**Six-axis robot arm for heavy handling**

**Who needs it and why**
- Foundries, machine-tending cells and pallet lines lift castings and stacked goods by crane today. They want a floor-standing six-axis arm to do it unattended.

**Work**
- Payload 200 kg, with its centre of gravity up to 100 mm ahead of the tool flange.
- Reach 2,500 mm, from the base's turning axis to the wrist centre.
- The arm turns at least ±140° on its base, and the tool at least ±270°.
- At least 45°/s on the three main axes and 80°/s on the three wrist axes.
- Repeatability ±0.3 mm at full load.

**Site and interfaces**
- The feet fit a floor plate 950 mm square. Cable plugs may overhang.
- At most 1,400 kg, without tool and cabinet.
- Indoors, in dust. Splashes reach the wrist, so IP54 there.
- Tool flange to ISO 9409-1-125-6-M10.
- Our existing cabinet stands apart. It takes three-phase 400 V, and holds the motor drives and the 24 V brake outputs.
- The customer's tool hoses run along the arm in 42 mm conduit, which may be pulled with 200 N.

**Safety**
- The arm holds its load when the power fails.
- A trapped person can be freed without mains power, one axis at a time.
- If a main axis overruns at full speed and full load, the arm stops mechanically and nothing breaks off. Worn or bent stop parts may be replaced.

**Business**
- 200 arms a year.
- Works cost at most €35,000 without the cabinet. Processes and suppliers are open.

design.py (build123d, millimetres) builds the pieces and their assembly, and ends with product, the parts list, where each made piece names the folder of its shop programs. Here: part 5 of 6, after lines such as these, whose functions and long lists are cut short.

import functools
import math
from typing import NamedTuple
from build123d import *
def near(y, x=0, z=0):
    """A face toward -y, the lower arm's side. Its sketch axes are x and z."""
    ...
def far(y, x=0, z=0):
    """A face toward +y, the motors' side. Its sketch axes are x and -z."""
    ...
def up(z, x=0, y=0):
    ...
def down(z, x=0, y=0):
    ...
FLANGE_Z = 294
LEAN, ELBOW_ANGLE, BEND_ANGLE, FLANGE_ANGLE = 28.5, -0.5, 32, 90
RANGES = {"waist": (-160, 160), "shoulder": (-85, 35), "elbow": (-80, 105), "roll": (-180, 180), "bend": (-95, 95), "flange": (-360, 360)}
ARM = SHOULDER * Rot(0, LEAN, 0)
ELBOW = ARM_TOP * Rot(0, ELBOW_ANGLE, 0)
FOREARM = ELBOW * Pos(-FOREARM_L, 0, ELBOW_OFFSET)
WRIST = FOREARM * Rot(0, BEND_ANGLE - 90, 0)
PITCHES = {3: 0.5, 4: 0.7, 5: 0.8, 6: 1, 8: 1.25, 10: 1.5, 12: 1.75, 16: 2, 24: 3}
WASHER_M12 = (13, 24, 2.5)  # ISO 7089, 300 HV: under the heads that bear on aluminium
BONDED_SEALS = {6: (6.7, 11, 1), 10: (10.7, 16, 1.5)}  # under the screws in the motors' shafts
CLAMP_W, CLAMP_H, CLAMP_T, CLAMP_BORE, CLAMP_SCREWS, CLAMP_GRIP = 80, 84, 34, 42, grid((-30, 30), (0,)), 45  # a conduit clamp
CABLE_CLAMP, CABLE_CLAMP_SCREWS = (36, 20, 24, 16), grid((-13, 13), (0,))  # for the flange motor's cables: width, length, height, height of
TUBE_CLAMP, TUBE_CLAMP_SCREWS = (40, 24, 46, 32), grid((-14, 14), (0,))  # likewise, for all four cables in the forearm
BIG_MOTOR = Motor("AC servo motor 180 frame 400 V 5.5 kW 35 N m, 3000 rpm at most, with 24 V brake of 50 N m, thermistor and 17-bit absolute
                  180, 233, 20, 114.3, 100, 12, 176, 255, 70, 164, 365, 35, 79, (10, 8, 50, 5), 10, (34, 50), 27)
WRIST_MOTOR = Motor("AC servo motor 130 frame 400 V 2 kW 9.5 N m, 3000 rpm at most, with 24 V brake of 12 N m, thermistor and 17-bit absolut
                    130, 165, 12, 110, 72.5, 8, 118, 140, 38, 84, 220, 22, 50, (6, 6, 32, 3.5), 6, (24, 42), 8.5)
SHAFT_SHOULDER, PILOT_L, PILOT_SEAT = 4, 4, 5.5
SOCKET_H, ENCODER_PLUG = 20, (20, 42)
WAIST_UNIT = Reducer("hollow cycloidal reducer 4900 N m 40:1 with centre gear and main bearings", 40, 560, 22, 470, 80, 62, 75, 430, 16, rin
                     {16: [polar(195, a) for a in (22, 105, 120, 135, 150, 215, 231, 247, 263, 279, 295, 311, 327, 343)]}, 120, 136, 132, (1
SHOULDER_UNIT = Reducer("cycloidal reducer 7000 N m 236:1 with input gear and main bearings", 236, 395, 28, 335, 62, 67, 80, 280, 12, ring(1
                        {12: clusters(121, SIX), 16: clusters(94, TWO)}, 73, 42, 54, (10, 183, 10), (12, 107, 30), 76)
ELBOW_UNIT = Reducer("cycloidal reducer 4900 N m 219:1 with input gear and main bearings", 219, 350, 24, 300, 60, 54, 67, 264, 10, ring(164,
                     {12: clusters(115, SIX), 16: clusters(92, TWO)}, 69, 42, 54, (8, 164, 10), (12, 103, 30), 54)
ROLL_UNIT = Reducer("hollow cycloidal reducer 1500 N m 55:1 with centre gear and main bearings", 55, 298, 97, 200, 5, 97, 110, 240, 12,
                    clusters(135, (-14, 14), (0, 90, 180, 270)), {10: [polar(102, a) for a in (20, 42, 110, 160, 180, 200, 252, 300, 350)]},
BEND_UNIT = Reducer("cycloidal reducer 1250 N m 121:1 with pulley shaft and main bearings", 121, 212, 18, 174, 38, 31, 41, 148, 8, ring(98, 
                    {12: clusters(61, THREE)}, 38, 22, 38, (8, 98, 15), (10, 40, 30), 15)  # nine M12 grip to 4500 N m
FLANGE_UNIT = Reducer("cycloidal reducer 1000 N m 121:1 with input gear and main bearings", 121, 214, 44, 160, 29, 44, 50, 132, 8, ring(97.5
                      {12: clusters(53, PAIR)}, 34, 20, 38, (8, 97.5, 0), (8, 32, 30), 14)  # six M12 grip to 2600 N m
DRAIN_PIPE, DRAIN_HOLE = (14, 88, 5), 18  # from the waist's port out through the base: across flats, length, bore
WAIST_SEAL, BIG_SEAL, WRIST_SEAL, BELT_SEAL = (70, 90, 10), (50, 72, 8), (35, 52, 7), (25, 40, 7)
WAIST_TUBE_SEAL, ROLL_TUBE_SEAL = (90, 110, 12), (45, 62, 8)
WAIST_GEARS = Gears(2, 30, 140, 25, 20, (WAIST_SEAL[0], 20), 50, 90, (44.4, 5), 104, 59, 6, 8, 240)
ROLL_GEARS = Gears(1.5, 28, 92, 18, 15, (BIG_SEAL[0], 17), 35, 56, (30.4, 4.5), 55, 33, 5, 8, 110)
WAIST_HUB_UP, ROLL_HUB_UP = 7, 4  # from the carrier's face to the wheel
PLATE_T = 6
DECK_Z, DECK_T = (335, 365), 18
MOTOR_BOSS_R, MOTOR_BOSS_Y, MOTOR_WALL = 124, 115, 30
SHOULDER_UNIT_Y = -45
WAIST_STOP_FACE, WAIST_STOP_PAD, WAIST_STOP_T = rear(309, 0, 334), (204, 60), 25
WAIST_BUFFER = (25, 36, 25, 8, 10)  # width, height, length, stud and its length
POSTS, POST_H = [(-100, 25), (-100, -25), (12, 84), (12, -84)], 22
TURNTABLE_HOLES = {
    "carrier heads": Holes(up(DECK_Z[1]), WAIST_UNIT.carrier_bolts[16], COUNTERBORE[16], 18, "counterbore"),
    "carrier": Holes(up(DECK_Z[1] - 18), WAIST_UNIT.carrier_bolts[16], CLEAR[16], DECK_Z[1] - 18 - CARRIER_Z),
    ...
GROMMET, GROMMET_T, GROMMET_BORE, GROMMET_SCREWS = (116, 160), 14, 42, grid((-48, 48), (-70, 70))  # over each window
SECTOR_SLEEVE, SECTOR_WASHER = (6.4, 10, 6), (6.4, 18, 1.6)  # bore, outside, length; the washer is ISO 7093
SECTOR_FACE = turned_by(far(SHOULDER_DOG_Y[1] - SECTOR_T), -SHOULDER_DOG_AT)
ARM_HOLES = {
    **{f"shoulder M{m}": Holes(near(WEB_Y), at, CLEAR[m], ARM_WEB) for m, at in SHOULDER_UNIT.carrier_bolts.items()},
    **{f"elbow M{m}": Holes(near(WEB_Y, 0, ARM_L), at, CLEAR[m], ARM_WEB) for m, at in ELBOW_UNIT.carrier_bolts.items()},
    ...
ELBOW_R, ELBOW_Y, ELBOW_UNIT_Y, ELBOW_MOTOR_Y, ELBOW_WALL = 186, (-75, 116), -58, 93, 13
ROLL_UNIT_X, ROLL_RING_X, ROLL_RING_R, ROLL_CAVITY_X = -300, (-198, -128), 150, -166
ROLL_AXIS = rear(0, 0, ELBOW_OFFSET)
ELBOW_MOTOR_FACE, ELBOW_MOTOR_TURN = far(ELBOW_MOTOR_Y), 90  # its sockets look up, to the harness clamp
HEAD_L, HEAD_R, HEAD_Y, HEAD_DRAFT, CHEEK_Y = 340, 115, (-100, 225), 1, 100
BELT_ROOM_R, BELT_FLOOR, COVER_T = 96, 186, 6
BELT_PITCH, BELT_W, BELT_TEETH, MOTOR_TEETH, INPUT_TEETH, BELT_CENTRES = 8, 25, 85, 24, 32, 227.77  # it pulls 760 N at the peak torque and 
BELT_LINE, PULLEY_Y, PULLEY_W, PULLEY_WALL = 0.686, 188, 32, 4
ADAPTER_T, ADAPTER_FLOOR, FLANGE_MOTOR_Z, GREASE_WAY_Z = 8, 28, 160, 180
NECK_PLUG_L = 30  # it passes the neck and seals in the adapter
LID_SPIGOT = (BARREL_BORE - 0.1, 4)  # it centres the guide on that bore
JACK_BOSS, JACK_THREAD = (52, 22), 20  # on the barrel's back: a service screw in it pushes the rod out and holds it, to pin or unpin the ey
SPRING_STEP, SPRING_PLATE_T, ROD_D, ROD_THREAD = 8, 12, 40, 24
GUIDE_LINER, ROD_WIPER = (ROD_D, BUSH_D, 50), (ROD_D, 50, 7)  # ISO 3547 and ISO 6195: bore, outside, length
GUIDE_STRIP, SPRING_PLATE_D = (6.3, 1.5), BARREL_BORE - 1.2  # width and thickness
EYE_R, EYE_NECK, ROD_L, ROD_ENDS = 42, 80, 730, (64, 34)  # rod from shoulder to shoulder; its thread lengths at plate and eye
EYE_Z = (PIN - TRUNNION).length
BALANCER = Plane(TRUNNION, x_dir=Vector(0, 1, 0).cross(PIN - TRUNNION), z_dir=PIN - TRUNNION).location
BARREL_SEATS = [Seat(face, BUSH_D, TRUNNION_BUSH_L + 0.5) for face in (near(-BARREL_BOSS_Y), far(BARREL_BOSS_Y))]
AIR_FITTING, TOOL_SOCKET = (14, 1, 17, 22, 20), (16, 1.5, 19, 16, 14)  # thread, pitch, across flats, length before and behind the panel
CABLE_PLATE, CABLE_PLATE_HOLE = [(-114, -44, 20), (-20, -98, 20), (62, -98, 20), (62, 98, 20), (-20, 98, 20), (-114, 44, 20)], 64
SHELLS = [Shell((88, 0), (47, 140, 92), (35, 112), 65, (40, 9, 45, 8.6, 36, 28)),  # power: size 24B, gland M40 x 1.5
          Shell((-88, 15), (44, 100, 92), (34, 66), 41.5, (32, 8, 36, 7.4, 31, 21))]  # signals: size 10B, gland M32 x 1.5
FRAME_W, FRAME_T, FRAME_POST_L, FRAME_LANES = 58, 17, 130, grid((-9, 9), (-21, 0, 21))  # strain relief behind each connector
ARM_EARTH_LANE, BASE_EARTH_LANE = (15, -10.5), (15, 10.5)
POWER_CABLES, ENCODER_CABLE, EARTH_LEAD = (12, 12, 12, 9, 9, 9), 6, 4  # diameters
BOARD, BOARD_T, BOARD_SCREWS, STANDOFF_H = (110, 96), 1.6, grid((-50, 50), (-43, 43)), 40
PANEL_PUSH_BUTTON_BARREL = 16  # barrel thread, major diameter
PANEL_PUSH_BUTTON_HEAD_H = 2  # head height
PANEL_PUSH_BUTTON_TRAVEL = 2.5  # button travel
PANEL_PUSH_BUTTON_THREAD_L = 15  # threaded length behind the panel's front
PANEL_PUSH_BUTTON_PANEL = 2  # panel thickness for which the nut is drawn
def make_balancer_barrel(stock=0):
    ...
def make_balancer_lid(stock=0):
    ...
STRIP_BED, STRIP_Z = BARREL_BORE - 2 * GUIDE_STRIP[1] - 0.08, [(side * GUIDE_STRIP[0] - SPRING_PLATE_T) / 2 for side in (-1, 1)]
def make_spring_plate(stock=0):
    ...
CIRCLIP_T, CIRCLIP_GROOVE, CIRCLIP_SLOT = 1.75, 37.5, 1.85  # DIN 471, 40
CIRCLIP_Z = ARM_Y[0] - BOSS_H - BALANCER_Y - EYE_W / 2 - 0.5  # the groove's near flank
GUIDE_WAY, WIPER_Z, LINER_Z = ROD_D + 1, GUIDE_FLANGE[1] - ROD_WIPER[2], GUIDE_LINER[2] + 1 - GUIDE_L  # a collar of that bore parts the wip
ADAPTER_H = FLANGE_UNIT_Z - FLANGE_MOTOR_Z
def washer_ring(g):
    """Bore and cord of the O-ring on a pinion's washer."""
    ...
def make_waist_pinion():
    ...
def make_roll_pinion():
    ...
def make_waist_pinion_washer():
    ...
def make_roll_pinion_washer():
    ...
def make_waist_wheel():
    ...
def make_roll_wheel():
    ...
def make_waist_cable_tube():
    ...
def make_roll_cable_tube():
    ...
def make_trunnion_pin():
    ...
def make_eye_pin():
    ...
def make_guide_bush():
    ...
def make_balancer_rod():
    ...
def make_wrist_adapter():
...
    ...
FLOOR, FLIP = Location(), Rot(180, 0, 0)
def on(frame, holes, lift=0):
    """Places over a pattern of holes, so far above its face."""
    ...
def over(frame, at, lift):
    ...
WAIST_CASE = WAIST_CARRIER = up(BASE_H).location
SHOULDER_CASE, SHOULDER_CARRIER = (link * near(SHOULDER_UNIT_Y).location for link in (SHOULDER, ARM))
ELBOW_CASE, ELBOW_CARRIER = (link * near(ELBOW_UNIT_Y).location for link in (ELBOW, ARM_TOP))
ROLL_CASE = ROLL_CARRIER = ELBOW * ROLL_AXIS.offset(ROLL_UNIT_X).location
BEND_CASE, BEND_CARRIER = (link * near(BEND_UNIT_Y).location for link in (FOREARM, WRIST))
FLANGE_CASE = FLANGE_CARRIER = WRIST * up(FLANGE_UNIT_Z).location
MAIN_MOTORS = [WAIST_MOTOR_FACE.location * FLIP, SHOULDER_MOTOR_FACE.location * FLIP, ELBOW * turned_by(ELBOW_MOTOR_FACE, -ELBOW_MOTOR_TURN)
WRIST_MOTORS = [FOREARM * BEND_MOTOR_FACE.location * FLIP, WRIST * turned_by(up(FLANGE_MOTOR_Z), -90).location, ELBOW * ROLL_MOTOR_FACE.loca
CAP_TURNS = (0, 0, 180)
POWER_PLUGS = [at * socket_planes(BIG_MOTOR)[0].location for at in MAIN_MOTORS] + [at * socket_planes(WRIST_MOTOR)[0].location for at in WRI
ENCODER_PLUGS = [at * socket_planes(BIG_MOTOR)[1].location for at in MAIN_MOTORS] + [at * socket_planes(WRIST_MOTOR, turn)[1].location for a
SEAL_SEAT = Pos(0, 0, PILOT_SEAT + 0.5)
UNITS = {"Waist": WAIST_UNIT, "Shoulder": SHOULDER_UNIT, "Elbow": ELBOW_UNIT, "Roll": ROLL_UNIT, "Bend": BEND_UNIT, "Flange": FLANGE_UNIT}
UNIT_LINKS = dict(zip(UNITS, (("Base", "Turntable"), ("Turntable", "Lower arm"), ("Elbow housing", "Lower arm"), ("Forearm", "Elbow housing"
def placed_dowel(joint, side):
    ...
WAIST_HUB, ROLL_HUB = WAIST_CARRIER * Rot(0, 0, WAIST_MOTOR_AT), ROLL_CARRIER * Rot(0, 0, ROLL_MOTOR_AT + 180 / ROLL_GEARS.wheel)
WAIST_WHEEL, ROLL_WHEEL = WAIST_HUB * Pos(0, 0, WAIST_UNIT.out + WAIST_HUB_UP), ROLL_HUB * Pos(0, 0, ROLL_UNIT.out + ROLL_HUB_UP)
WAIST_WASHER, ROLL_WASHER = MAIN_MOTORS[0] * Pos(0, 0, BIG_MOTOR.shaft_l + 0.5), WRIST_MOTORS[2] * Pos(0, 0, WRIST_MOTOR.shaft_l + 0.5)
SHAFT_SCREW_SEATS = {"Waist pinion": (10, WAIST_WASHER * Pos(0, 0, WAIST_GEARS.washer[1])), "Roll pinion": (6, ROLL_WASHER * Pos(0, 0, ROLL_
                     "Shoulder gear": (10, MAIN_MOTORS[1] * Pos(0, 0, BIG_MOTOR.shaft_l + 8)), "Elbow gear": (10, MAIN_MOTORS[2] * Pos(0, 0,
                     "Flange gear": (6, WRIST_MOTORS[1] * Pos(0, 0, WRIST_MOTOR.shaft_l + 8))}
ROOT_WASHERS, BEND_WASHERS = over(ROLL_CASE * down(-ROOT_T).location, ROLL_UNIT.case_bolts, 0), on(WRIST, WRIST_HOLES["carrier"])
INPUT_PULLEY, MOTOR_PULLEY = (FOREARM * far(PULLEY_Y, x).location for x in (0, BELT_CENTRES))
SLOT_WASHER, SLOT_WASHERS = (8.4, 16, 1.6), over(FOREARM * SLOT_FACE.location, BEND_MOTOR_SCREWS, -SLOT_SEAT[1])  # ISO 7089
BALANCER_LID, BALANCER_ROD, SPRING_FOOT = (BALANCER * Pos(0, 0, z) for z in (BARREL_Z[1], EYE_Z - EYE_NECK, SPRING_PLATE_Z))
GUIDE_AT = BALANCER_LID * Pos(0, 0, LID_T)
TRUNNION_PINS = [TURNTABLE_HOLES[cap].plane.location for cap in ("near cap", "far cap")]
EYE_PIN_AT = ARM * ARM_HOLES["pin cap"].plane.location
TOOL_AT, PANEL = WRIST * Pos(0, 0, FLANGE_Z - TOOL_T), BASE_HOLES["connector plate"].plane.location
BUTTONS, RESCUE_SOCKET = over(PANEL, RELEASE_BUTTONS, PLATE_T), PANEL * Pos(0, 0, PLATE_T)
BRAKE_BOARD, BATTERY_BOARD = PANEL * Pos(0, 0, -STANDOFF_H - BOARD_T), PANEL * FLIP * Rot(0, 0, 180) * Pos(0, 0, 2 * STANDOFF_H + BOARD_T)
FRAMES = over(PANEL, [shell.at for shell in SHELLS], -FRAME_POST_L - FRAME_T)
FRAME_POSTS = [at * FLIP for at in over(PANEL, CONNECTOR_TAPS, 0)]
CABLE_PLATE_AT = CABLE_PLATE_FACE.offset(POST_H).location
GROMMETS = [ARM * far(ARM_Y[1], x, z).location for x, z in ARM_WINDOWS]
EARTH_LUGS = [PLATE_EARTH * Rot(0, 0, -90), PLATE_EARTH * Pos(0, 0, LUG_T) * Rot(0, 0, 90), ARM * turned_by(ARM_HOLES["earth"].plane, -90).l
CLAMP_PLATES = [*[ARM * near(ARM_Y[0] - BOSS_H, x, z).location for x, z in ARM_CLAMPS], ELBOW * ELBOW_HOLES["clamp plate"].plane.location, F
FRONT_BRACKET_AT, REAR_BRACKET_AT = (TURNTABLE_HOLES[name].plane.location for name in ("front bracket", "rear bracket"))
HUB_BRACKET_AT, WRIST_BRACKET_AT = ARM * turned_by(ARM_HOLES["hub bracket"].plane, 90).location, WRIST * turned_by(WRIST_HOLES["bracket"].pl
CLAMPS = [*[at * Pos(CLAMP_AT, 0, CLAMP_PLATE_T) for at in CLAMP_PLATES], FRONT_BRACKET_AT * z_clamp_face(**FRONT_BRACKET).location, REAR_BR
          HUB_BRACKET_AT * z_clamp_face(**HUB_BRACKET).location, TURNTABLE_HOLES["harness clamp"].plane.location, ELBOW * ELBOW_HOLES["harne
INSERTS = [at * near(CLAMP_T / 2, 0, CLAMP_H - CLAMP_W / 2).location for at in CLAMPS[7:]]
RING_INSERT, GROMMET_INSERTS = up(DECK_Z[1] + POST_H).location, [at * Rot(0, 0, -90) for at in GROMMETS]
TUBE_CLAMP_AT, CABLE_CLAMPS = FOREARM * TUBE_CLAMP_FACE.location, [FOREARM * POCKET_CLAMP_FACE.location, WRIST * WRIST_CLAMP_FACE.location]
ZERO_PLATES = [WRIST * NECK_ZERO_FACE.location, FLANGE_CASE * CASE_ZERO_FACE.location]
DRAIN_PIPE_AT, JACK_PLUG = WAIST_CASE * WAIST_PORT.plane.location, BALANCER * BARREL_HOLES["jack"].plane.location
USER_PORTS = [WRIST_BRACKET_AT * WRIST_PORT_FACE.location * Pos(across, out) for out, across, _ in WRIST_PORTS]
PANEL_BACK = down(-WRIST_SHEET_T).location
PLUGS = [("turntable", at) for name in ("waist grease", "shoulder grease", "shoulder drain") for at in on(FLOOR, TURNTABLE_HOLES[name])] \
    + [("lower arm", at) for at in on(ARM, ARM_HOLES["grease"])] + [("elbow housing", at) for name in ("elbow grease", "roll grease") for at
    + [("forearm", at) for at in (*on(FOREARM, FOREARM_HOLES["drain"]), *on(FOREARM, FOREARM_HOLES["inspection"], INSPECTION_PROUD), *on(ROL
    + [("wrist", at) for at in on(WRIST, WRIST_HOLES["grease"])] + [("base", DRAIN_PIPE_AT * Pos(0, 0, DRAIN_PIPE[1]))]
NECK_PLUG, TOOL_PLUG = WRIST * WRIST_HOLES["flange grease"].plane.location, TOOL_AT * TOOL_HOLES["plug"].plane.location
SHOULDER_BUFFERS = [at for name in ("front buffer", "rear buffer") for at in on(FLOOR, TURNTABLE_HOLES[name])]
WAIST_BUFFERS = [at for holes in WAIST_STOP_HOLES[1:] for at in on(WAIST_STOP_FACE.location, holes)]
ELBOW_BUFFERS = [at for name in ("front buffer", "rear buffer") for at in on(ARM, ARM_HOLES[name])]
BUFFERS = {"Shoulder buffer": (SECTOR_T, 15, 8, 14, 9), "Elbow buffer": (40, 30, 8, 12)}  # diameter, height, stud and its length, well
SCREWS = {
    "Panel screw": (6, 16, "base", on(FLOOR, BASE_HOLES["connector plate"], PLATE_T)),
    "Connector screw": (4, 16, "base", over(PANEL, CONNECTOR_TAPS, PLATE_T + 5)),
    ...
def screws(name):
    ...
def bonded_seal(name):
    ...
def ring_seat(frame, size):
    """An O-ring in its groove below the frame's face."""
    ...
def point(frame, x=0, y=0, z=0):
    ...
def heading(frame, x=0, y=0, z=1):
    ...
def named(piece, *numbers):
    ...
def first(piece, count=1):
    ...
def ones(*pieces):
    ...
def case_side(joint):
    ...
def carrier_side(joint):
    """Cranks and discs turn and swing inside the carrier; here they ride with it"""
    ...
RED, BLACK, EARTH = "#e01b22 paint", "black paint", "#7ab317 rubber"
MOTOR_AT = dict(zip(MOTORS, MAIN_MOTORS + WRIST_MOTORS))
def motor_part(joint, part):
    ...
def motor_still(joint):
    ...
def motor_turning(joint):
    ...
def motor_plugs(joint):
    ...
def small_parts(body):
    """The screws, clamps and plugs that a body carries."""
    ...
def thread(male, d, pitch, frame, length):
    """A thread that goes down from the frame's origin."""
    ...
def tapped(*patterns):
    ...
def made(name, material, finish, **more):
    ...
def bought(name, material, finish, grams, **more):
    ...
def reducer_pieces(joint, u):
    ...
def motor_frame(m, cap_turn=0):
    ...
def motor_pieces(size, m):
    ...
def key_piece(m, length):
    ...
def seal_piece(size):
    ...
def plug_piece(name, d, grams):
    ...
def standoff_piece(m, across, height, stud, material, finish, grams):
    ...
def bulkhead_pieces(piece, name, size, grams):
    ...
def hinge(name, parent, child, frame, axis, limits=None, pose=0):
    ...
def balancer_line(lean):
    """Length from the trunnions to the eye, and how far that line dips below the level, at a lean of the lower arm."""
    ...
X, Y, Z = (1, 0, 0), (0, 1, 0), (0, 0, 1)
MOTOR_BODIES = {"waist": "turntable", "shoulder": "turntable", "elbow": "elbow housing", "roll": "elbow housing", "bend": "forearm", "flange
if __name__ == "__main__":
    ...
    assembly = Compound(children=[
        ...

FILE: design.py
        *[at * Pos(0, 0, PANEL_PUSH_BUTTON_PANEL - PLATE_T) * make_panel_push_button_nut() for at in BUTTONS],  # Release button nut
        RESCUE_SOCKET * make_rescue_socket(),  # Rescue socket-1
        RESCUE_SOCKET * down(-PLATE_T).location * make_panel_nut(*TOOL_SOCKET),  # Rescue socket nut-1
        *[at * make_standoff(3, 5.5, STANDOFF_H, 6) for lift in (0, STANDOFF_H + BOARD_T) for at in over(PANEL * FLIP, BOARD_SCREWS, lift)],  # Board standoff
        BRAKE_BOARD * make_brake_release_board(),  # Brake release board-1
        BATTERY_BOARD * make_encoder_battery_board(),  # Encoder battery board-1
        *[at * make_frame_post() for at in FRAME_POSTS],  # Frame post
        FRAMES[0] * make_cable_frame(SHELLS[0], POWER_CABLES, (EARTH_LEAD, ARM_EARTH_LANE), (EARTH_LEAD, BASE_EARTH_LANE)),  # Power cable frame-1
        FRAMES[1] * make_cable_frame(SHELLS[1], [ENCODER_CABLE] * 6),  # Signal cable frame-1
        *[at * make_earth_lug() for at in EARTH_LUGS],  # Earth lug
        *screws("Frame screw"),  # Frame screw
        *screws("Panel screw"),  # Panel screw
        *screws("Connector screw"),  # Connector screw
        *screws("Board screw"),  # Board screw
        *screws("Earth screw"),  # Earth screw
        *screws("Base earth screw"),  # Base earth screw
        *screws("Blanking screw"),  # Blanking screw

        *[at * make_motor_frame(BIG_MOTOR) for at in MAIN_MOTORS],  # Main motor frame
        *[at * make_motor_stator(BIG_MOTOR) for at in MAIN_MOTORS],  # Main motor stator
        *[at * make_motor_rotor(BIG_MOTOR) for at in MAIN_MOTORS],  # Main motor rotor
        *[at * make_motor_brake(BIG_MOTOR) for at in MAIN_MOTORS],  # Main motor brake
        *[at * make_motor_encoder(BIG_MOTOR) for at in MAIN_MOTORS],  # Main motor encoder
        *[motor * at * make_motor_bearings(BIG_MOTOR) for motor in MAIN_MOTORS for at in motor_bearing_places(BIG_MOTOR)],  # Main motor bearing
        *[at * key_place(BIG_MOTOR).location * make_key(BIG_MOTOR) for at in MAIN_MOTORS],  # Main motor key
        *[at * make_motor_frame(WRIST_MOTOR) for at in WRIST_MOTORS[:2]],  # Wrist motor frame
        WRIST_MOTORS[2] * make_motor_frame(WRIST_MOTOR, CAP_TURNS[2]),  # Roll motor frame-1
        *[at * make_motor_stator(WRIST_MOTOR) for at in WRIST_MOTORS],  # Wrist motor stator
        *[at * make_motor_rotor(WRIST_MOTOR) for at in WRIST_MOTORS],  # Wrist motor rotor
        *[at * make_motor_brake(WRIST_MOTOR) for at in WRIST_MOTORS],  # Wrist motor brake
        *[at * make_motor_encoder(WRIST_MOTOR) for at in WRIST_MOTORS],  # Wrist motor encoder
        *[motor * at * make_motor_bearings(WRIST_MOTOR) for motor in WRIST_MOTORS for at in motor_bearing_places(WRIST_MOTOR)],  # Wrist motor bearing
        *[at * key_place(WRIST_MOTOR).location * make_key(WRIST_MOTOR) for at in WRIST_MOTORS],  # Wrist motor key
        MAIN_MOTORS[0] * SEAL_SEAT * make_lip_seal(WAIST_SEAL),  # Waist shaft seal-1
        *[at * SEAL_SEAT * make_lip_seal(BIG_SEAL) for at in (*MAIN_MOTORS[1:], WRIST_MOTORS[2])],  # Main shaft seal
        WRIST_MOTORS[1] * SEAL_SEAT * make_lip_seal(WRIST_SEAL),  # Wrist shaft seal-1
        *[at * make_plug(*BIG_MOTOR.plugs) for at in POWER_PLUGS[:3]],  # Main power plug
        *[at * make_plug(*WRIST_MOTOR.plugs) for at in POWER_PLUGS[3:]],  # Wrist power plug
        *[at * make_plug(*ENCODER_PLUG) for at in ENCODER_PLUGS],  # Encoder plug
        *[at * make_grease_plug() for at in [at for _, at in PLUGS]],  # Grease plug

        WAIST_CASE * make_reducer_case(WAIST_UNIT),  # Waist reducer case-1
        *[WAIST_CASE * at * make_main_bearing(WAIST_UNIT) for at in main_bearing_places(WAIST_UNIT)],  # Waist main bearing
        WAIST_CASE * down(WAIST_UNIT.top).location * make_output_seal(WAIST_UNIT),  # Waist output seal-1
        WAIST_CARRIER * make_reducer_carrier(WAIST_UNIT),  # Waist reducer carrier-1
        *[WAIST_CARRIER * at * make_cycloid_disc(WAIST_UNIT) for at in disc_places(WAIST_UNIT)],  # Waist cycloid disc
        *[WAIST_CARRIER * at * make_crankshaft(WAIST_UNIT) for at in crank_places(WAIST_UNIT)],  # Waist crankshaft
        placed_dowel("Waist", "case"),  # Waist case dowel-1
        placed_dowel("Waist", "carrier"),  # Waist carrier dowel-1
        ring_seat(WAIST_CARRIER * Pos(0, 0, WAIST_UNIT.out), carrier_ring(WAIST_UNIT)) * make_o_ring(carrier_ring(WAIST_UNIT)),  # Waist carrier O-ring-1
        WAIST_HUB * make_centre_gear(WAIST_UNIT, WAIST_GEARS, WAIST_HUB_UP),  # Waist input gear-1
        WAIST_WHEEL * make_waist_wheel(),  # Waist wheel-1
        MAIN_MOTORS[0] * Pos(0, 0, SHAFT_SHOULDER) * make_waist_pinion(),  # Waist pinion-1
        WAIST_WASHER * make_waist_pinion_washer(),  # Waist pinion washer-1
        WAIST_WASHER * Pos(0, 0, WAIST_GEARS.washer[1] / 2) * make_o_ring(washer_ring(WAIST_GEARS)),  # Waist pinion O-ring-1
        bonded_seal("Waist pinion"),  # Waist pinion bonded seal-1
        Pos(0, 0, DECK_Z[1] - DECK_T) * make_waist_cable_tube(),  # Waist cable tube-1
        WAIST_CASE * Pos(0, 0, -WAIST_UNIT.back) * make_lip_seal(WAIST_TUBE_SEAL),  # Waist tube seal-1
        *[at * make_standoff(6, 10, POST_H, 8) for at in on(FLOOR, TURNTABLE_HOLES["posts"])],  # Post
        CABLE_PLATE_AT * make_cable_plate(),  # Cable plate-1
        CABLE_PLATE_AT * Pos(0, 0, PLATE_T) * make_harness_clamp(),  # Harness ring-1
        DRAIN_PIPE_AT * make_drain_pipe(),  # Drain pipe-1
        WAIST_STOP_FACE.location * make_waist_stop(),  # Waist stop-1
        *[at * make_waist_buffer() for at in WAIST_BUFFERS],  # Waist buffer
        *screws("Waist stop screw"),  # Waist stop screw
        *screws("Waist case screw"),  # Waist case screw
        *screws("Waist wheel screw"),  # Waist wheel screw
        *screws("Waist pinion screw"),  # Waist pinion screw
        *screws("Waist carrier screw"),  # Waist carrier screw
        *screws("Waist motor screw"),  # Waist motor screw
        *screws("Cable plate screw"),  # Cable plate screw
        *screws("Harness ring screw"),  # Harness ring screw

        SHOULDER_CASE * make_reducer_case(SHOULDER_UNIT),  # Shoulder reducer case-1
        *[SHOULDER_CASE * at * make_main_bearing(SHOULDER_UNIT) for at in main_bearing_places(SHOULDER_UNIT)],  # Shoulder main bearing
        SHOULDER_CASE * down(SHOULDER_UNIT.top).location * make_output_seal(SHOULDER_UNIT),  # Shoulder output seal-1
        SHOULDER_CARRIER * make_reducer_carrier(SHOULDER_UNIT),  # Shoulder reducer carrier-1
        *[SHOULDER_CARRIER * at * make_cycloid_disc(SHOULDER_UNIT) for at in disc_places(SHOULDER_UNIT)],  # Shoulder cycloid disc
        *[SHOULDER_CARRIER * at * make_crankshaft(SHOULDER_UNIT) for at in crank_places(SHOULDER_UNIT)],  # Shoulder crankshaft
        placed_dowel("Shoulder", "case"),  # Shoulder case dowel-1
        placed_dowel("Shoulder", "carrier"),  # Shoulder carrier dowel-1
        ring_seat(SHOULDER_CARRIER * Pos(0, 0, SHOULDER_UNIT.out), carrier_ring(SHOULDER_UNIT)) * make_o_ring(carrier_ring(SHOULDER_UNIT)),  # Shoulder carrier O-ring-1
        ring_seat(SHOULDER_CASE * FLIP, case_ring(SHOULDER_UNIT)) * make_o_ring(case_ring(SHOULDER_UNIT)),  # Shoulder case O-ring-1
        SHOULDER_CASE * make_input_gear(SHOULDER_UNIT, BIG_MOTOR, BIG_SEAL, MOTOR_BOSS_Y - SHOULDER_UNIT_Y),  # Shoulder input gear-1
        *[at * make_buffer(*BUFFERS["Shoulder buffer"]) for at in SHOULDER_BUFFERS],  # Shoulder buffer
        ARM * SECTOR_FACE.location * make_stop_pad(),  # Stop pad-1
        *[at * make_washer(*SECTOR_SLEEVE) for at in on(ARM, ARM_HOLES["sector"])],  # Stop pad sleeve
        *[at * make_washer(*SECTOR_WASHER) for at in on(ARM, ARM_HOLES["sector"], SECTOR_SLEEVE[2])],  # Stop pad washer
        *screws("Shoulder case screw"),  # Shoulder case screw
        *screws("Shoulder motor screw"),  # Shoulder motor screw
        *screws("Shoulder gear screw"),  # Shoulder gear screw
        bonded_seal("Shoulder gear"),  # Shoulder gear bonded seal-1
        *screws("Shoulder hub screw M12"),  # Shoulder hub screw M12
        *screws("Shoulder hub screw M16"),  # Shoulder hub screw M16
        *screws("Stop pad screw"),  # Stop pad screw
        *[at * make_arm_grommet() for at in GROMMETS],  # Arm grommet
        *screws("Grommet screw"),  # Grommet screw
        *screws("Arm earth screw"),  # Arm earth screw

        BALANCER * make_balancer_barrel(),  # Balancer barrel-1
        *[BALANCER * seat.plane.location * FLIP * make_bush() for seat in BARREL_SEATS],  # Trunnion bush
        *[at * make_trunnion_pin() for at in TRUNNION_PINS],  # Trunnion pin
        BALANCER_LID * make_balancer_lid(),  # Balancer lid-1
        GUIDE_AT * make_guide_bush(),  # Guide bush-1
        GUIDE_AT * down(LINER_Z).location * make_guide_liner(),  # Guide liner-1
        GUIDE_AT * Pos(0, 0, WIPER_Z) * make_rod_wiper(),  # Rod wiper-1
        BALANCER_ROD * make_balancer_rod(),  # Balancer rod-1
        SPRING_FOOT * make_spring_plate(),  # Spring plate-1
        SPRING_FOOT * Pos(0, 0, STRIP_Z[0] + 0.05) * make_guide_strip(),  # Guide strip-1
        SPRING_FOOT * FLIP * Pos(0, 0, SPRING_PLATE_T) * make_lock_nut(ROD_THREAD),  # Rod nut-1
        SPRING_FOOT * make_outer_spring(),  # Outer spring-1
        SPRING_FOOT * Pos(0, 0, SPRING_STEP) * make_inner_spring(),  # Inner spring-1
        JACK_PLUG * make_grease_plug(JACK_THREAD, 10),  # Jack plug-1
        BALANCER * Pos(0, 0, EYE_Z) * make_rod_end(),  # Rod end-1
        EYE_PIN_AT * make_eye_pin(),  # Eye pin-1
        EYE_PIN_AT * Pos(0, 0, CIRCLIP_Z - CIRCLIP_T - 0.05) * make_circlip(),  # Circlip-1
        *screws("Lid screw"),  # Lid screw
        *screws("Guide screw"),  # Guide screw
        *screws("Near trunnion screw"),  # Near trunnion screw
        *screws("Far trunnion screw"),  # Far trunnion screw
        *screws("Eye pin screw"),  # Eye pin screw

        ELBOW_CASE * make_reducer_case(ELBOW_UNIT),  # Elbow reducer case-1
        *[ELBOW_CASE * at * make_main_bearing(ELBOW_UNIT) for at in main_bearing_places(ELBOW_UNIT)],  # Elbow main bearing
        ELBOW_CASE * down(ELBOW_UNIT.top).location * make_output_seal(ELBOW_UNIT),  # Elbow output seal-1
        ELBOW_CARRIER * make_reducer_carrier(ELBOW_UNIT),  # Elbow reducer carrier-1
        *[ELBOW_CARRIER * at * make_cycloid_disc(ELBOW_UNIT) for at in disc_places(ELBOW_UNIT)],  # Elbow cycloid disc
        *[ELBOW_CARRIER * at * make_crankshaft(ELBOW_UNIT) for at in crank_places(ELBOW_UNIT)],  # Elbow crankshaft
        placed_dowel("Elbow", "case"),  # Elbow case dowel-1
        placed_dowel("Elbow", "carrier"),  # Elbow carrier dowel-1
        ring_seat(ELBOW_CARRIER * Pos(0, 0, ELBOW_UNIT.out), carrier_ring(ELBOW_UNIT)) * make_o_ring(carrier_ring(ELBOW_UNIT)),  # Elbow carrier O-ring-1
        ring_seat(ELBOW_CASE * FLIP, case_ring(ELBOW_UNIT)) * make_o_ring(case_ring(ELBOW_UNIT)),  # Elbow case O-ring-1
        ELBOW_CASE * Rot(0, 0, ELBOW_MOTOR_TURN) * make_input_gear(ELBOW_UNIT, BIG_MOTOR, BIG_SEAL, ELBOW_MOTOR_Y - ELBOW_UNIT_Y),  # Elbow input gear-1
        *[at * make_buffer(*BUFFERS["Elbow buffer"]) for at in ELBOW_BUFFERS],  # Elbow buffer
        *screws("Elbow case screw"),  # Elbow case screw
        *screws("Elbow motor screw"),  # Elbow motor screw
        *screws("Elbow gear screw"),  # Elbow gear screw
        bonded_seal("Elbow gear"),  # Elbow gear bonded seal-1
        *screws("Elbow hub screw M12"),  # Elbow hub screw M12
        *screws("Elbow hub screw M16"),  # Elbow hub screw M16

        ROLL_CASE * make_reducer_case(ROLL_UNIT),  # Roll reducer case-1
        *[ROLL_CASE * at * make_main_bearing(ROLL_UNIT) for at in main_bearing_places(ROLL_UNIT)],  # Roll main bearing
        ROLL_CASE * down(ROLL_UNIT.top).location * make_output_seal(ROLL_UNIT),  # Roll output seal-1
        ROLL_CARRIER * make_reducer_carrier(ROLL_UNIT),  # Roll reducer carrier-1
        *[ROLL_CARRIER * at * make_cycloid_disc(ROLL_UNIT) for at in disc_places(ROLL_UNIT)],  # Roll cycloid disc
        *[ROLL_CARRIER * at * make_crankshaft(ROLL_UNIT) for at in crank_places(ROLL_UNIT)],  # Roll crankshaft
        placed_dowel("Roll", "case"),  # Roll case dowel-1
        placed_dowel("Roll", "carrier"),  # Roll carrier dowel-1
        ring_seat(ROLL_CARRIER * Pos(0, 0, ROLL_UNIT.out), carrier_ring(ROLL_UNIT)) * make_o_ring(carrier_ring(ROLL_UNIT)),  # Roll carrier O-ring-1
        ROLL_HUB * make_centre_gear(ROLL_UNIT, ROLL_GEARS, ROLL_HUB_UP),  # Roll input gear-1
        ROLL_WHEEL * make_roll_wheel(),  # Roll wheel-1
        WRIST_MOTORS[2] * Pos(0, 0, SHAFT_SHOULDER) * make_roll_pinion(),  # Roll pinion-1
        ROLL_WASHER * make_roll_pinion_washer(),  # Roll pinion washer-1

        ROLL_WASHER * Pos(0, 0, ROLL_GEARS.washer[1] / 2) * make_o_ring(washer_ring(ROLL_GEARS)),  # Roll pinion O-ring-1
        bonded_seal("Roll pinion"),  # Roll pinion bonded seal-1
        ELBOW * ROLL_AXIS.offset(ROLL_CAVITY_X).location * make_roll_cable_tube(),  # Roll cable tube-1
        ROLL_CASE * Pos(0, 0, -ROLL_UNIT.back) * make_lip_seal(ROLL_TUBE_SEAL),  # Roll tube seal-1
        *screws("Roll carrier screw"),  # Roll carrier screw
        *screws("Roll motor screw"),  # Roll motor screw
        *screws("Roll wheel screw"),  # Roll wheel screw
        *screws("Roll pinion screw"),  # Roll pinion screw
        *screws("Forearm screw"),  # Forearm screw
        *[at * make_washer(*WASHER_M12) for at in ROOT_WASHERS],  # Forearm washer

        BEND_CASE * make_reducer_case(BEND_UNIT),  # Bend reducer case-1
        *[BEND_CASE * at * make_main_bearing(BEND_UNIT) for at in main_bearing_places(BEND_UNIT)],  # Bend main bearing
        BEND_CASE * down(BEND_UNIT.top).location * make_output_seal(BEND_UNIT),  # Bend output seal-1
        BEND_CARRIER * make_reducer_carrier(BEND_UNIT),  # Bend reducer carrier-1
        *[BEND_CARRIER * at * make_cycloid_disc(BEND_UNIT) for at in disc_places(BEND_UNIT)],  # Bend cycloid disc
        *[BEND_CARRIER * at * make_crankshaft(BEND_UNIT) for at in crank_places(BEND_UNIT)],  # Bend crankshaft
        placed_dowel("Bend", "case"),  # Bend case dowel-1
        placed_dowel("Bend", "carrier"),  # Bend carrier dowel-1
        ring_seat(BEND_CARRIER * Pos(0, 0, BEND_UNIT.out), carrier_ring(BEND_UNIT)) * make_o_ring(carrier_ring(BEND_UNIT)),  # Bend carrier O-ring-1
        ring_seat(BEND_CASE * FLIP, case_ring(BEND_UNIT)) * make_o_ring(case_ring(BEND_UNIT)),  # Bend case O-ring-1
        BEND_CASE * make_pulley_shaft(),  # Bend input gear-1
        BEND_CASE * STUB_KEY.location * make_key(WRIST_MOTOR, STUB_KEY_L),  # Pulley key-1
        FOREARM * near(BELT_FLOOR - 0.5).location * make_lip_seal(BELT_SEAL),  # Pulley shaft seal-1
        INPUT_PULLEY * make_pulley(INPUT_TEETH, STUB_L),  # Input pulley-1
        MOTOR_PULLEY * make_pulley(MOTOR_TEETH, PULLEY_BORE_L),  # Motor pulley-1
        INPUT_PULLEY * Pos(0, 0, (PULLEY_W - BELT_W) / 2) * make_belt(),  # Belt-1
        FOREARM * far(HEAD_Y[1]).location * make_belt_cover(),  # Belt cover-1
        *screws("Bend case screw"),  # Bend case screw
        *screws("Bend motor screw"),  # Bend motor screw
        *[at * make_washer(*SLOT_WASHER) for at in SLOT_WASHERS],  # Bend motor washer
        *[at * Pos(0, 0, SLOT_WASHER[2]) * make_lock_nut(8) for at in SLOT_WASHERS],  # Bend motor nut
        *screws("Motor pulley screw"),  # Motor pulley screw
        *screws("Input pulley screw"),  # Input pulley screw
        *screws("Cover screw"),  # Cover screw
        *screws("Bend carrier screw"),  # Bend carrier screw
        *[at * make_washer(*WASHER_M12) for at in BEND_WASHERS],  # Bend carrier washer

        FLANGE_CASE * make_reducer_case(FLANGE_UNIT),  # Flange reducer case-1
        *[FLANGE_CASE * at * make_main_bearing(FLANGE_UNIT) for at in main_bearing_places(FLANGE_UNIT)],  # Flange main bearing
        FLANGE_CASE * down(FLANGE_UNIT.top).location * make_output_seal(FLANGE_UNIT),  # Flange output seal-1
        FLANGE_CARRIER * make_reducer_carrier(FLANGE_UNIT),  # Flange reducer carrier-1
        *[FLANGE_CARRIER * at * make_cycloid_disc(FLANGE_UNIT) for at in disc_places(FLANGE_UNIT)],  # Flange cycloid disc
        *[FLANGE_CARRIER * at * make_crankshaft(FLANGE_UNIT) for at in crank_places(FLANGE_UNIT)],  # Flange crankshaft
        placed_dowel("Flange", "case"),  # Flange case dowel-1
        placed_dowel("Flange", "carrier"),  # Flange carrier dowel-1
        ring_seat(FLANGE_CARRIER * Pos(0, 0, FLANGE_UNIT.out), carrier_ring(FLANGE_UNIT)) * make_o_ring(carrier_ring(FLANGE_UNIT)),  # Flange carrier O-ring-1
        ring_seat(FLANGE_CASE * FLIP, case_ring(FLANGE_UNIT)) * make_o_ring(case_ring(FLANGE_UNIT)),  # Flange case O-ring-1
        FLANGE_CASE * Rot(0, 0, -90) * make_input_gear(FLANGE_UNIT, WRIST_MOTOR, WRIST_SEAL, ADAPTER_H),  # Flange input gear-1
        WRIST * Pos(0, 0, FLANGE_MOTOR_Z) * make_wrist_adapter(),  # Wrist adapter-1
        NECK_PLUG * make_grease_plug(10, NECK_PLUG_L),  # Neck plug-1
        TOOL_PLUG * make_grease_plug(20, 10),  # Flange plug-1
        *screws("Flange motor screw"),  # Flange motor screw
        *screws("Flange case screw"),  # Flange case screw
        *screws("Flange gear screw"),  # Flange gear screw
        bonded_seal("Flange gear"),  # Flange gear bonded seal-1
        *screws("Tool flange screw"),  # Tool flange screw
        *[at * make_zero_plate() for at in ZERO_PLATES],  # Zero plate
        *screws("Zero plate screw"),  # Zero plate screw

        *[at * make_clamp_plate() for at in CLAMP_PLATES],  # Clamp plate
        FRONT_BRACKET_AT * make_front_bracket(),  # Front bracket-1
        REAR_BRACKET_AT * make_rear_bracket(),  # Rear bracket-1
        HUB_BRACKET_AT * make_hub_bracket(),  # Hub bracket-1
        WRIST_BRACKET_AT * make_wrist_bracket(),  # Wrist bracket-1
        *[at * make_conduit_clamp() for at in CLAMPS],  # Conduit clamp
        RING_INSERT * make_harness_ring_insert(),  # Harness ring insert-1
        INSERTS[0] * make_clamp_insert(ARM_CABLES),  # Shoulder clamp insert-1
        GROMMET_INSERTS[0] * make_grommet_insert(-1),  # Lower grommet insert-1
        GROMMET_INSERTS[1] * make_grommet_insert(1),  # Upper grommet insert-1
        INSERTS[1] * make_clamp_insert(lanes_of(*ARM_MOTORS)),  # Elbow clamp insert-1
        TUBE_CLAMP_AT * make_cable_clamp(TUBE_CLAMP, lanes_of("bend", "flange"), TUBE_CLAMP_HOLES),  # Tube clamp-1
        *[at * make_cable_clamp(CABLE_CLAMP, lanes_of("flange"), CABLE_CLAMP_HOLES) for at in CABLE_CLAMPS],  # Cable clamp
        *screws("Tube clamp screw"),  # Tube clamp screw
        *screws("Pocket clamp screw"),  # Pocket clamp screw
        *screws("Wrist clamp screw"),  # Wrist clamp screw
        *[at * make_screw(6, 50) for clamp in CLAMPS[:7] for at in over(clamp, CLAMP_SCREWS, CLAMP_GRIP)],  # Clamp screw
        *[at * make_screw(6, 55) for clamp in CLAMPS[7:] for at in over(clamp, CLAMP_SCREWS, CLAMP_GRIP)],  # Long clamp screw
        *[at * make_bulkhead(*AIR_FITTING) for at in USER_PORTS[:2]],  # Air fitting
        *[at * PANEL_BACK * make_panel_nut(*AIR_FITTING) for at in USER_PORTS[:2]],  # Air fitting nut
        USER_PORTS[2] * make_bulkhead(*TOOL_SOCKET),  # Tool socket-1
        USER_PORTS[2] * PANEL_BACK * make_panel_nut(*TOOL_SOCKET),  # Tool socket nut-1
        *screws("Cheek bracket screw"),  # Cheek bracket screw
        *screws("Arm plate screw"),  # Arm plate screw
        *screws("Hub bracket screw"),  # Hub bracket screw
        *screws("Elbow plate screw"),  # Elbow plate screw
        *screws("Forearm plate screw"),  # Forearm plate screw
        *screws("Wrist bracket screw"),  # Wrist bracket screw
    ])

    IRON, ALLOY = "ductile iron", "aluminium A356"
    PUSH_BUTTON = "panel push button 16 mm, momentary, flush, 3 A"
    STEEL, PLATE, GEAR_STEEL = "alloy steel 42CrMo4", "mild steel S235", "case-hardening steel 16MnCr5"
    ROLL_WAY, FLANGE_WAY = heading(FOREARM, -1, 0, 0), heading(WRIST)
    LINES = [balancer_line(lean) for lean in range(RANGES["shoulder"][0], RANGES["shoulder"][1] + 1)]
    DIP = balancer_line(LEAN)[1]
    MOVING = {
        "turntable": [*ones("Turntable", "Waist carrier O-ring", "Waist cable tube", "Cable plate", "Harness ring", "Shoulder case O-ring", "Waist shaft seal", "Main shaft seal", "Front bracket", "Rear bracket"),
                      *carrier_side("Waist"), *case_side("Shoulder"), *motor_still("waist"), *motor_still("shoulder"), *motor_plugs("waist"), *motor_plugs("shoulder"),
                      *first("Shoulder buffer", 2), *first("Post", 4), *first("Waist buffer", 2), *first("Trunnion pin", 2), *ones("Waist stop", "Harness ring insert", "Shoulder clamp insert")],
        "lower arm": [*ones("Lower arm", "Shoulder carrier O-ring", "Elbow carrier O-ring", "Stop pad", "Eye pin", "Circlip", "Hub bracket"), *carrier_side("Shoulder"), *carrier_side("Elbow"),
                      *first("Stop pad sleeve", 2), *first("Stop pad washer", 2), *first("Elbow buffer", 2), *first("Clamp plate", 2), *first("Arm grommet", 2), *ones("Lower grommet insert", "Upper grommet insert"), "Earth lug-3"],
        "elbow housing": [*ones("Elbow housing", "Elbow case O-ring", "Roll carrier O-ring", "Roll cable tube"), *case_side("Elbow"), *carrier_side("Roll"), *motor_still("elbow"), *motor_still("roll"),
                          *motor_plugs("elbow"), *motor_plugs("roll"), *named("Main shaft seal", 2, 3), "Clamp plate-3", "Elbow clamp insert-1"],
        "forearm": [*ones("Forearm", "Roll tube seal", "Bend case O-ring", "Pulley shaft seal", "Belt", "Belt cover"), *case_side("Roll"), *case_side("Bend"), *motor_still("bend"), *motor_plugs("bend"),
                    *first("Bend motor washer", 4), *first("Bend motor nut", 4), "Clamp plate-4", *first("Forearm washer", 8), *ones("Tube clamp", "Cable clamp")],
        "wrist": [*ones("Wrist body", "Bend carrier O-ring", "Wrist adapter", "Wrist shaft seal", "Neck plug", "Flange case O-ring", "Wrist bracket", "Tool socket", "Tool socket nut"), *carrier_side("Bend"), *case_side("Flange"),
                  *motor_still("flange"), *motor_plugs("flange"), *first("Air fitting", 2), *first("Air fitting nut", 2), *first("Bend carrier washer", 9), *first("Zero plate", 2), "Cable clamp-2"],
        "tool flange": [*ones("Tool flange", "Flange plug", "Flange carrier O-ring"), *carrier_side("Flange")],
        "barrel": [*ones("Balancer barrel", "Balancer lid", "Guide bush", "Guide liner", "Rod wiper", "Outer spring", "Inner spring", "Jack plug"), *first("Trunnion bush", 2)],
        "rod": ones("Balancer rod", "Spring plate", "Guide strip", "Rod nut", "Rod end"),
        "waist input": ones("Waist input gear", "Waist wheel"),
        "waist rotor": [*motor_turning("waist"), *ones("Waist pinion", "Waist pinion washer", "Waist pinion O-ring", "Waist pinion bonded seal")],
        "shoulder rotor": [*motor_turning("shoulder"), *ones("Shoulder input gear", "Shoulder gear bonded seal")],
        "elbow rotor": [*motor_turning("elbow"), *ones("Elbow input gear", "Elbow gear bonded seal")],
        "roll input": ones("Roll input gear", "Roll wheel"),
        "roll rotor": [*motor_turning("roll"), *ones("Roll pinion", "Roll pinion washer", "Roll pinion O-ring", "Roll pinion bonded seal")],
        "bend input": ones("Bend input gear", "Pulley key", "Input pulley"),
        "bend rotor": [*motor_turning("bend"), "Motor pulley-1"],
        "flange rotor": [*motor_turning("flange"), *ones("Flange input gear", "Flange gear bonded seal")],
        **{f"release {n}": [f"Release button cap-{n}"] for n in range(1, len(BUTTONS) + 1)},
    }
    for copies in MOVING.values():
        copies += [f"{joint} {side} dowel-1" for joint in UNITS for side in ("case", "carrier") if f"{joint} reducer {side}-1" in copies]

    product = {
        "name": "Six-axis industrial robot, 200 kg at 2500 mm",
        "yearly": 200,
        "pieces": {
            **made("Base", IRON, BLACK), **made("Turntable", IRON, RED), **made("Lower arm", IRON, RED), **made("Elbow housing", IRON, RED),
            **made("Balancer barrel", IRON, BLACK),
            **made("Forearm", ALLOY, RED), **made("Wrist body", ALLOY, RED),  # the foundry ages both to T6; that step is not listed
            **made("Tool flange", "steel C45", "blackened steel"), **made("Wrist adapter", "aluminium 7075-T6", "aluminium"),
            **made("Waist pinion", GEAR_STEEL, "steel"), **made("Waist wheel", GEAR_STEEL, "steel"), **made("Roll pinion", GEAR_STEEL, "steel"), **made("Roll wheel", GEAR_STEEL, "steel"),
            **made("Waist cable tube", "steel C45", "steel"), **made("Roll cable tube", "steel C45", "steel"),
            **made("Waist pinion washer", "steel C45", "blackened steel"), **made("Roll pinion washer", "steel C45", "blackened steel"),
            **made("Waist stop", PLATE, BLACK), **made("Zero plate", PLATE, BLACK),
            **made("Trunnion pin", STEEL, "blackened steel"), **made("Eye pin", STEEL, "blackened steel"), **made("Balancer lid", IRON, BLACK),
            **made("Guide bush", "steel C45", "blackened steel"), **made("Spring plate", IRON, "cast iron"),
            **made("Balancer rod", "hardened shaft steel", "blackened steel", threads=[thread(True, ROD_THREAD, 3, Pos(0, 0, -ROD_L), ROD_ENDS[0]), thread(True, ROD_THREAD, 3, FLIP, ROD_ENDS[1])]),
            # The springs are shot-peened and set, and the inner one is wound left-handed so that the coils can't nest
            **made("Outer spring", "spring steel", "blackened steel"), **made("Inner spring", "spring steel", "blackened steel"),
            **made("Belt cover", "aluminium 6061-T6", BLACK), **made("Connector plate", PLATE, BLACK), **made("Cable plate", PLATE, BLACK), **made("Clamp plate", PLATE, BLACK),
            **made("Front bracket", PLATE, BLACK), **made("Rear bracket", PLATE, BLACK), **made("Hub bracket", PLATE, BLACK), **made("Wrist bracket", PLATE, BLACK),
            **made("Stop pad", "TPU", "#4a2410 plastic"),  # polyurethane of 95 Shore A, as the buffers are
            **made("Brake release board", "FR4", "green"), **made("Encoder battery board", "FR4", "green"),
            **{name: piece for joint, unit in UNITS.items() for name, piece in reducer_pieces(joint, unit).items()},
            **motor_pieces("Main", BIG_MOTOR), **motor_pieces("Wrist", WRIST_MOTOR), "Roll motor frame": motor_frame(WRIST_MOTOR, CAP_TURNS[2]),
            "Pulley key": key_piece(WRIST_MOTOR, STUB_KEY_L),
            "Waist shaft seal": seal_piece(WAIST_SEAL), "Main shaft seal": seal_piece(BIG_SEAL), "Wrist shaft seal": seal_piece(WRIST_SEAL), "Pulley shaft seal": seal_piece(BELT_SEAL),
            "Waist tube seal": seal_piece(WAIST_TUBE_SEAL), "Roll tube seal": seal_piece(ROLL_TUBE_SEAL),
            "Main power plug": plug_piece("keyed circular motor plug, 4 + 2 poles, 630 V 46 A", BIG_MOTOR.plugs[0], 110),
            "Wrist power plug": plug_piece("keyed circular motor plug, 4 + 2 poles, 630 V 20 A", WRIST_MOTOR.plugs[0], 55),
            "Encoder plug": plug_piece("keyed circular encoder plug, 9 poles, shielded", ENCODER_PLUG[0], 35),
            **{name: bought(f"heavy-duty connector size {size}, bulkhead housing and hood, 500 V, {contacts}", "aluminium A380", BLACK, grams,
                            threads=[thread(False, shell.gland[0], 1.5, Pos(0, 0, shell.size[2]), shell.gland[1] + 1)])
               for name, shell, size, contacts, grams in zip(("Power connector", "Connector"), SHELLS, ("24B", "10B"), ("modules for 9 x 40 A, 20 x 16 A and 12 x 10 A", "frame for three modules"), (720, 420))},
            **{name: bought(f"brass cable gland M{shell.gland[0]} x 1.5, cable {least} to {shell.gland[5]} mm, IP68", "brass C360", "nickel", grams, threads=[thread(True, shell.gland[0], 1.5, FLOOR, shell.gland[1])])
               for name, shell, least, grams in zip(("Power cable gland", "Cable gland"), SHELLS, (19, 14), (200, 130))},
            "Release button": bought(PUSH_BUTTON, "stainless steel 304", "stainless steel", 13.7, threads=[thread(True, PANEL_PUSH_BUTTON_BARREL, 1, FLOOR, PANEL_PUSH_BUTTON_THREAD_L)]),
            "Release button cap": bought(PUSH_BUTTON, "stainless steel 304", "stainless steel", 2.3),
            "Release button nut": bought(PUSH_BUTTON, "nickel brass", "nickel", 2.4, threads=[thread(False, PANEL_PUSH_BUTTON_BARREL, 1, Pos(0, 0, -PANEL_PUSH_BUTTON_PANEL), 3)]),
            **bulkhead_pieces("Rescue socket", "M12 panel socket, 2 poles, 24 V 12 A, keyed, with screw cap", TOOL_SOCKET, 26),
            "Frame post": bought(f"hexagon spacer M4, {FRAME_POST_L} long, tapped at both ends, 7 across flats", "steel C45", "zinc steel", 41,
                                 threads=[thread(False, 4, PITCHES[4], end.location, 10) for end in (down(0), up(FRAME_POST_L))]),
            **{f"{kind} cable frame": bought(f"split cable entry frame size {size}, polyamide, with strain relief grommets for {cables}", "PA6", "black plastic", 110)
               for kind, size, cables in (("Power", "24B", "cables of 12, 9 and 4 mm"), ("Signal", "10B", "cables of 6 mm"))},
            "Arm grommet": bought("split cable entry plate 116 x 160, polyamide, for a 42 mm insert", "PA6", "black plastic", 230),
            "Earth lug": bought("upright crimp ring terminal M6, 4 to 6 mm2", "copper", "tin", 3),
            "Board standoff": standoff_piece(3, 5.5, STANDOFF_H, 6, "brass C360", "brass", 9), "Post": standoff_piece(6, 10, POST_H, 8, "steel C45", "zinc steel", 14),
            "Harness ring": bought("split cable entry ring, polyamide, for a 64 mm insert", "PA6", "black plastic", 290),
            "Conduit clamp": bought("conduit holder for 42 mm corrugated tube, polyamide", "PA6", "black plastic", 130),
            **{f"{place} insert": bought(f"slit rubber strain relief insert for a {bore} mm holder, {len(cables)} cables of {min(cables)[0]} to {max(cables)[0]} mm", "rubber NBR", "black rubber", grams)
               for place, bore, cables, grams in (("Harness ring", CABLE_PLATE_HOLE, WAIST_CABLES, 135), ("Shoulder clamp", CLAMP_BORE, ARM_CABLES, 40), ("Lower grommet", GROMMET_BORE, ARM_CABLES, 30),
                                                  ("Upper grommet", GROMMET_BORE, ARM_CABLES, 30), ("Elbow clamp", CLAMP_BORE, lanes_of(*ARM_MOTORS), 40))},
            "Tube clamp": bought("split cable clamp for 2 x 9 and 2 x 6 mm, polyamide, rubber-lined, M5 inserts in its foot", "PA6", "black plastic", 48, threads=tapped(TUBE_CLAMP_HOLES)),
            "Cable clamp": bought("split cable clamp for 9 and 6 mm, polyamide, rubber-lined", "PA6", "black plastic", 17),
            "Drain pipe": bought(f"grease nipple extension M10x1, male and female, {DRAIN_PIPE[1]} long", "steel C45", "zinc steel", 100,
                                 threads=[thread(True, 10, 1, FLOOR, 9), thread(False, 10, 1, Pos(0, 0, DRAIN_PIPE[1]), 10)]),
            "Grease plug": bought("taper screw plug DIN906 M10x1, steel, hexagon socket 5", "steel C45", "zinc steel", 4, threads=[thread(True, 10, 1, FLOOR, 8)]),
            **{name: bought("taper screw plug DIN906 M20x1.5, steel, hexagon socket 10", PLATE, "blackened steel", 19, threads=[thread(True, 20, 1.5, FLOOR, 10)]) for name in ("Flange plug", "Jack plug")},
            "Neck plug": bought(f"set screw M10x1, {NECK_PLUG_L} long, coated with thread sealant", "steel C45", "zinc steel", 15, threads=[thread(True, 10, 1, FLOOR, NECK_PLUG_L)]),
            **{name: bought(f"polyurethane stop buffer {d} x {height}, stud M{stud} x {length}", "TPU", "#8a3a10 plastic", d * d * height / 900, threads=[thread(True, stud, PITCHES[stud], FLOOR, length)])
               for name, (d, height, stud, length, *_) in BUFFERS.items()},
            "Stop pad sleeve": bought("steel spacer, bore {}, outside {}, {} long".format(*SECTOR_SLEEVE), PLATE, "zinc steel", 2.2),
            "Stop pad washer": bought("large or penny washer ISO7093 M6, 18 x 1.6, zinc steel", PLATE, "zinc steel", 2.8),
            "Waist buffer": bought("polyurethane block buffer {} x {} x {}, 95 Shore A, stud M{} x {}".format(*WAIST_BUFFER), "TPU", "#8a3a10 plastic", 34,
                                   threads=[thread(True, WAIST_BUFFER[3], PITCHES[WAIST_BUFFER[3]], FLOOR, WAIST_BUFFER[4])]),
            **{f"{joint} pinion O-ring": {"bought": "ORING {:g}x{:g}".format(*washer_ring(g)), "material": "rubber NBR", "finish": "black rubber"} for joint, g in (("Waist", WAIST_GEARS), ("Roll", ROLL_GEARS))},
            **{f"{name} bonded seal": bought("bonded seal M{}, {} x {} x {}, nitrile, 400 bar".format(m, *BONDED_SEALS[m]), PLATE, "zinc steel", m * m / 80) for name, (m, _) in SHAFT_SCREW_SEATS.items()},
            **{name: {"bought": "ISO7089 M12", "finish": "zinc steel"} for name in ("Forearm washer", "Bend carrier washer")},
            "Trunnion bush": bought("wrapped bronze-backed bush, 40 bore, 44 outside, 20 long", "phosphor bronze", "bronze", 40),
            "Guide liner": bought("wrapped PTFE-lined dry bush, steel-backed, {} bore, {} outside, {} long".format(*GUIDE_LINER), PLATE, "tin", 100),
            "Rod wiper": bought("metal-cased rod wiper seal {} x {} x {}, nbr".format(*ROD_WIPER), "rubber NBR", "black rubber", 14),
            "Guide strip": bought("piston guide strip {} x {}, PTFE with bronze, from the roll".format(*GUIDE_STRIP), "PTFE", "#6b4a2b plastic", 20, flexible=True),
            "Rod nut": {"bought": f"ISO7040 M{ROD_THREAD}", "finish": "zinc steel"},
            "Bend motor nut": {"bought": "ISO7040 M8", "finish": "zinc steel"}, "Bend motor washer": {"bought": "ISO7089 M8", "finish": "zinc steel"},
            "Rod end": bought("hydraulic rod end with spherical plain bearing, bore 40, thread M24, 100 kN", "steel C45", "blackened steel", 1400,
                              threads=[thread(False, ROD_THREAD, 3, down(-EYE_NECK).location, ROD_ENDS[1] + 6)]),
            "Circlip": bought("shaft circlip DIN 471 40 x 1.75, groove 37.5 x 1.85", "spring steel", "blackened steel", 6, flexible=True),
            "Input pulley": bought(f"timing pulley GT 8M, {INPUT_TEETH} teeth, 25 mm belt, bore 22 with keyway", "steel C45", "blackened steel", 1120),
            "Motor pulley": bought(f"timing pulley GT 8M, {MOTOR_TEETH} teeth, 25 mm belt, bore 22 with keyway", "steel C45", "blackened steel", 580),
            "Belt": bought(f"high-torque timing belt GT {BELT_PITCH} mm, {BELT_W} wide, endless, {BELT_TEETH * BELT_PITCH} long, {BELT_TEETH} teeth", "rubber", "black rubber", 95, flexible=True),
            # These three take the user's own hoses and tool cable, which run in the outer clamps; the robot has no air or tool circuit.
            **bulkhead_pieces("Air fitting", "push-in bulkhead union for 8 mm air tube", AIR_FITTING, 28), **bulkhead_pieces("Tool socket", "M12 panel feed-through for tool signals, 8 poles", TOOL_SOCKET, 24),
            **{name: {"bought": f"ISO4762 M{d}x{length}", "finish": "zinc steel"} for name, (d, length, *_) in SCREWS.items()},
            "Roll pinion screw": bought("low-head socket cap screw DIN7984 M6x16", "bolt steel 23MnB4", "zinc steel", 4.5, threads=[thread(True, 6, 1, FLOOR, 16)]),
            "Clamp screw": {"bought": "ISO4762 M6x50", "finish": "zinc steel"}, "Long clamp screw": {"bought": "ISO4762 M6x55", "finish": "zinc steel"},
        },
        "bodies": {"base": ["Base-1"], **{body: copies + small_parts(body) for body, copies in MOVING.items()}},
        "joins": [
            *[[seal, housing, "press"] for seal, housing in (
                ("Waist shaft seal-1", "Turntable-1"), ("Main shaft seal-1", "Turntable-1"), ("Main shaft seal-2", "Elbow housing-1"), ("Main shaft seal-3", "Elbow housing-1"),
                ("Wrist shaft seal-1", "Wrist adapter-1"), ("Pulley shaft seal-1", "Forearm-1"), ("Waist tube seal-1", "Waist reducer case-1"), ("Roll tube seal-1", "Roll reducer case-1"))],
            ["Waist cable tube-1", "Turntable-1", "press"], ["Roll cable tube-1", "Elbow housing-1", "press"],
            *[[bush, "Balancer barrel-1", "press"] for bush in first("Trunnion bush", 2)],
            ["Guide liner-1", "Guide bush-1", "press"], ["Rod wiper-1", "Guide bush-1", "press"],
            *[[sleeve, "Stop pad-1", "press"] for sleeve in first("Stop pad sleeve", 2)],
            ["Circlip-1", "Eye pin-1", "snap"],
            # Each dowel's shank (p6 in H7) is pressed into its link at the bench; its head slips into the reducer.
            *[[f"{joint} {side} dowel-1", f"{link}-1", "press"] for joint, links in UNIT_LINKS.items() for side, link in zip(("case", "carrier"), links)],
            ["Shoulder clamp insert-1", "Conduit clamp-8", "press"], ["Elbow clamp insert-1", "Conduit clamp-9", "press"], ["Harness ring insert-1", "Harness ring-1", "press"],
            ["Lower grommet insert-1", "Arm grommet-1", "press"], ["Upper grommet insert-1", "Arm grommet-2", "press"],
        ],
        "joints": [
            hinge("waist", "base", "turntable", WAIST_CASE, Z, RANGES["waist"]),
            hinge("shoulder", "turntable", "lower arm", SHOULDER_CASE, Y, RANGES["shoulder"], LEAN),
            hinge("elbow", "lower arm", "elbow housing", ELBOW_CASE, Y, RANGES["elbow"], ELBOW_ANGLE),
            hinge("roll", "elbow housing", "forearm", ROLL_CASE, ROLL_WAY, RANGES["roll"]),
            hinge("bend", "forearm", "wrist", BEND_CASE, Y, RANGES["bend"], BEND_ANGLE),
            hinge("flange", "wrist", "tool flange", FLANGE_CASE, FLANGE_WAY, RANGES["flange"], FLANGE_ANGLE),
            hinge("barrel", "turntable", "barrel", BALANCER, Y, (-max(dip for _, dip in LINES) - 0.5, -min(dip for _, dip in LINES) + 0.5), -DIP),
            {"name": "rod", "type": "slide", "on": "barrel", "moves": "rod", "at": point(BALANCER_LID), "axis": heading(BALANCER),
             "range": [round(min(LINES)[0] - EYE_Z - 0.5, 1), round(max(LINES)[0] - EYE_Z + 0.5, 1)]},
            hinge("waist input", "turntable", "waist input", WAIST_CASE, Z), hinge("roll input", "elbow housing", "roll input", ROLL_CASE, ROLL_WAY), hinge("bend input", "forearm", "bend input", BEND_CASE, Y),
            *[hinge(f"{joint} rotor", MOTOR_BODIES[joint], f"{joint} rotor", MOTOR_AT[joint], axis)
              for joint, axis in (("waist", Z), ("shoulder", Y), ("elbow", Y), ("roll", ROLL_WAY), ("bend", Y), ("flange", FLANGE_WAY))],
            *[{"name": f"release {n}", "type": "slide", "on": "base", "moves": f"release {n}", "at": point(at, z=PANEL_PUSH_BUTTON_HEAD_H), "axis": [-1, 0, 0], "range": [0, PANEL_PUSH_BUTTON_TRAVEL]}
              for n, at in enumerate(BUTTONS, 1)],
        ],
        "loops": [{"between": ["rod", "lower arm"], "at": point(BALANCER, z=EYE_Z), "axis": Y}],

        "couples": [
            *[{"follows": follower, "drive": joint.lower(), "ratio": sense * UNITS[joint].ratio, "between": ones(f"{joint} input gear", "Roll reducer case" if joint == "Roll" else f"{joint} crankshaft"), "unit": True}
              for joint, follower, sense in (("Waist", "waist input", 1), ("Shoulder", "shoulder rotor", 1), ("Elbow", "elbow rotor", -1), ("Roll", "roll input", -1), ("Bend", "bend input", 1), ("Flange", "flange rotor", 1))],
            {"follows": "waist rotor", "drive": "waist input", "ratio": -WAIST_GEARS.wheel / WAIST_GEARS.pinion, "between": ones("Waist pinion", "Waist wheel")},
            {"follows": "roll rotor", "drive": "roll input", "ratio": -ROLL_GEARS.wheel / ROLL_GEARS.pinion, "between": ones("Roll pinion", "Roll wheel")},
            {"follows": "bend rotor", "drive": "bend input", "between": ones("Motor pulley", "Input pulley"), "belt": "Belt-1"},
        ],
        "springs": [{"copy": f"{name} spring-1", "from": ["rod", point(SPRING_FOOT, z=k * SPRING_STEP)], "to": ["barrel", point(BALANCER_LID, z=-LID_SPIGOT[1] - k * SPRING_STEP)]}
                    for k, name in enumerate(("Outer", "Inner"))],
        # Rated torques are at most the reducer's, and at most the motor's torque x ratio x 0.8; peaks are 2.5 times that.
        "drives": [{"joint": joint, "by": [motor_part(joint, "stator"), motor_part(joint, "rotor")], "rated": rated, "peak": peak, "speed": speed, "brake": True}
                   for joint, rated, peak, speed in (("waist", 4900, 12000, 63), ("shoulder", 6600, 16500, 52), ("elbow", 4900, 12000, 52), ("roll", 1350, 3400, 94), ("bend", 1200, 3000, 101), ("flange", 800, 2000, 133))],
        "tools": [{"on": "Tool flange-1", "at": point(WRIST, z=FLANGE_Z), "payload_kg": 200}],
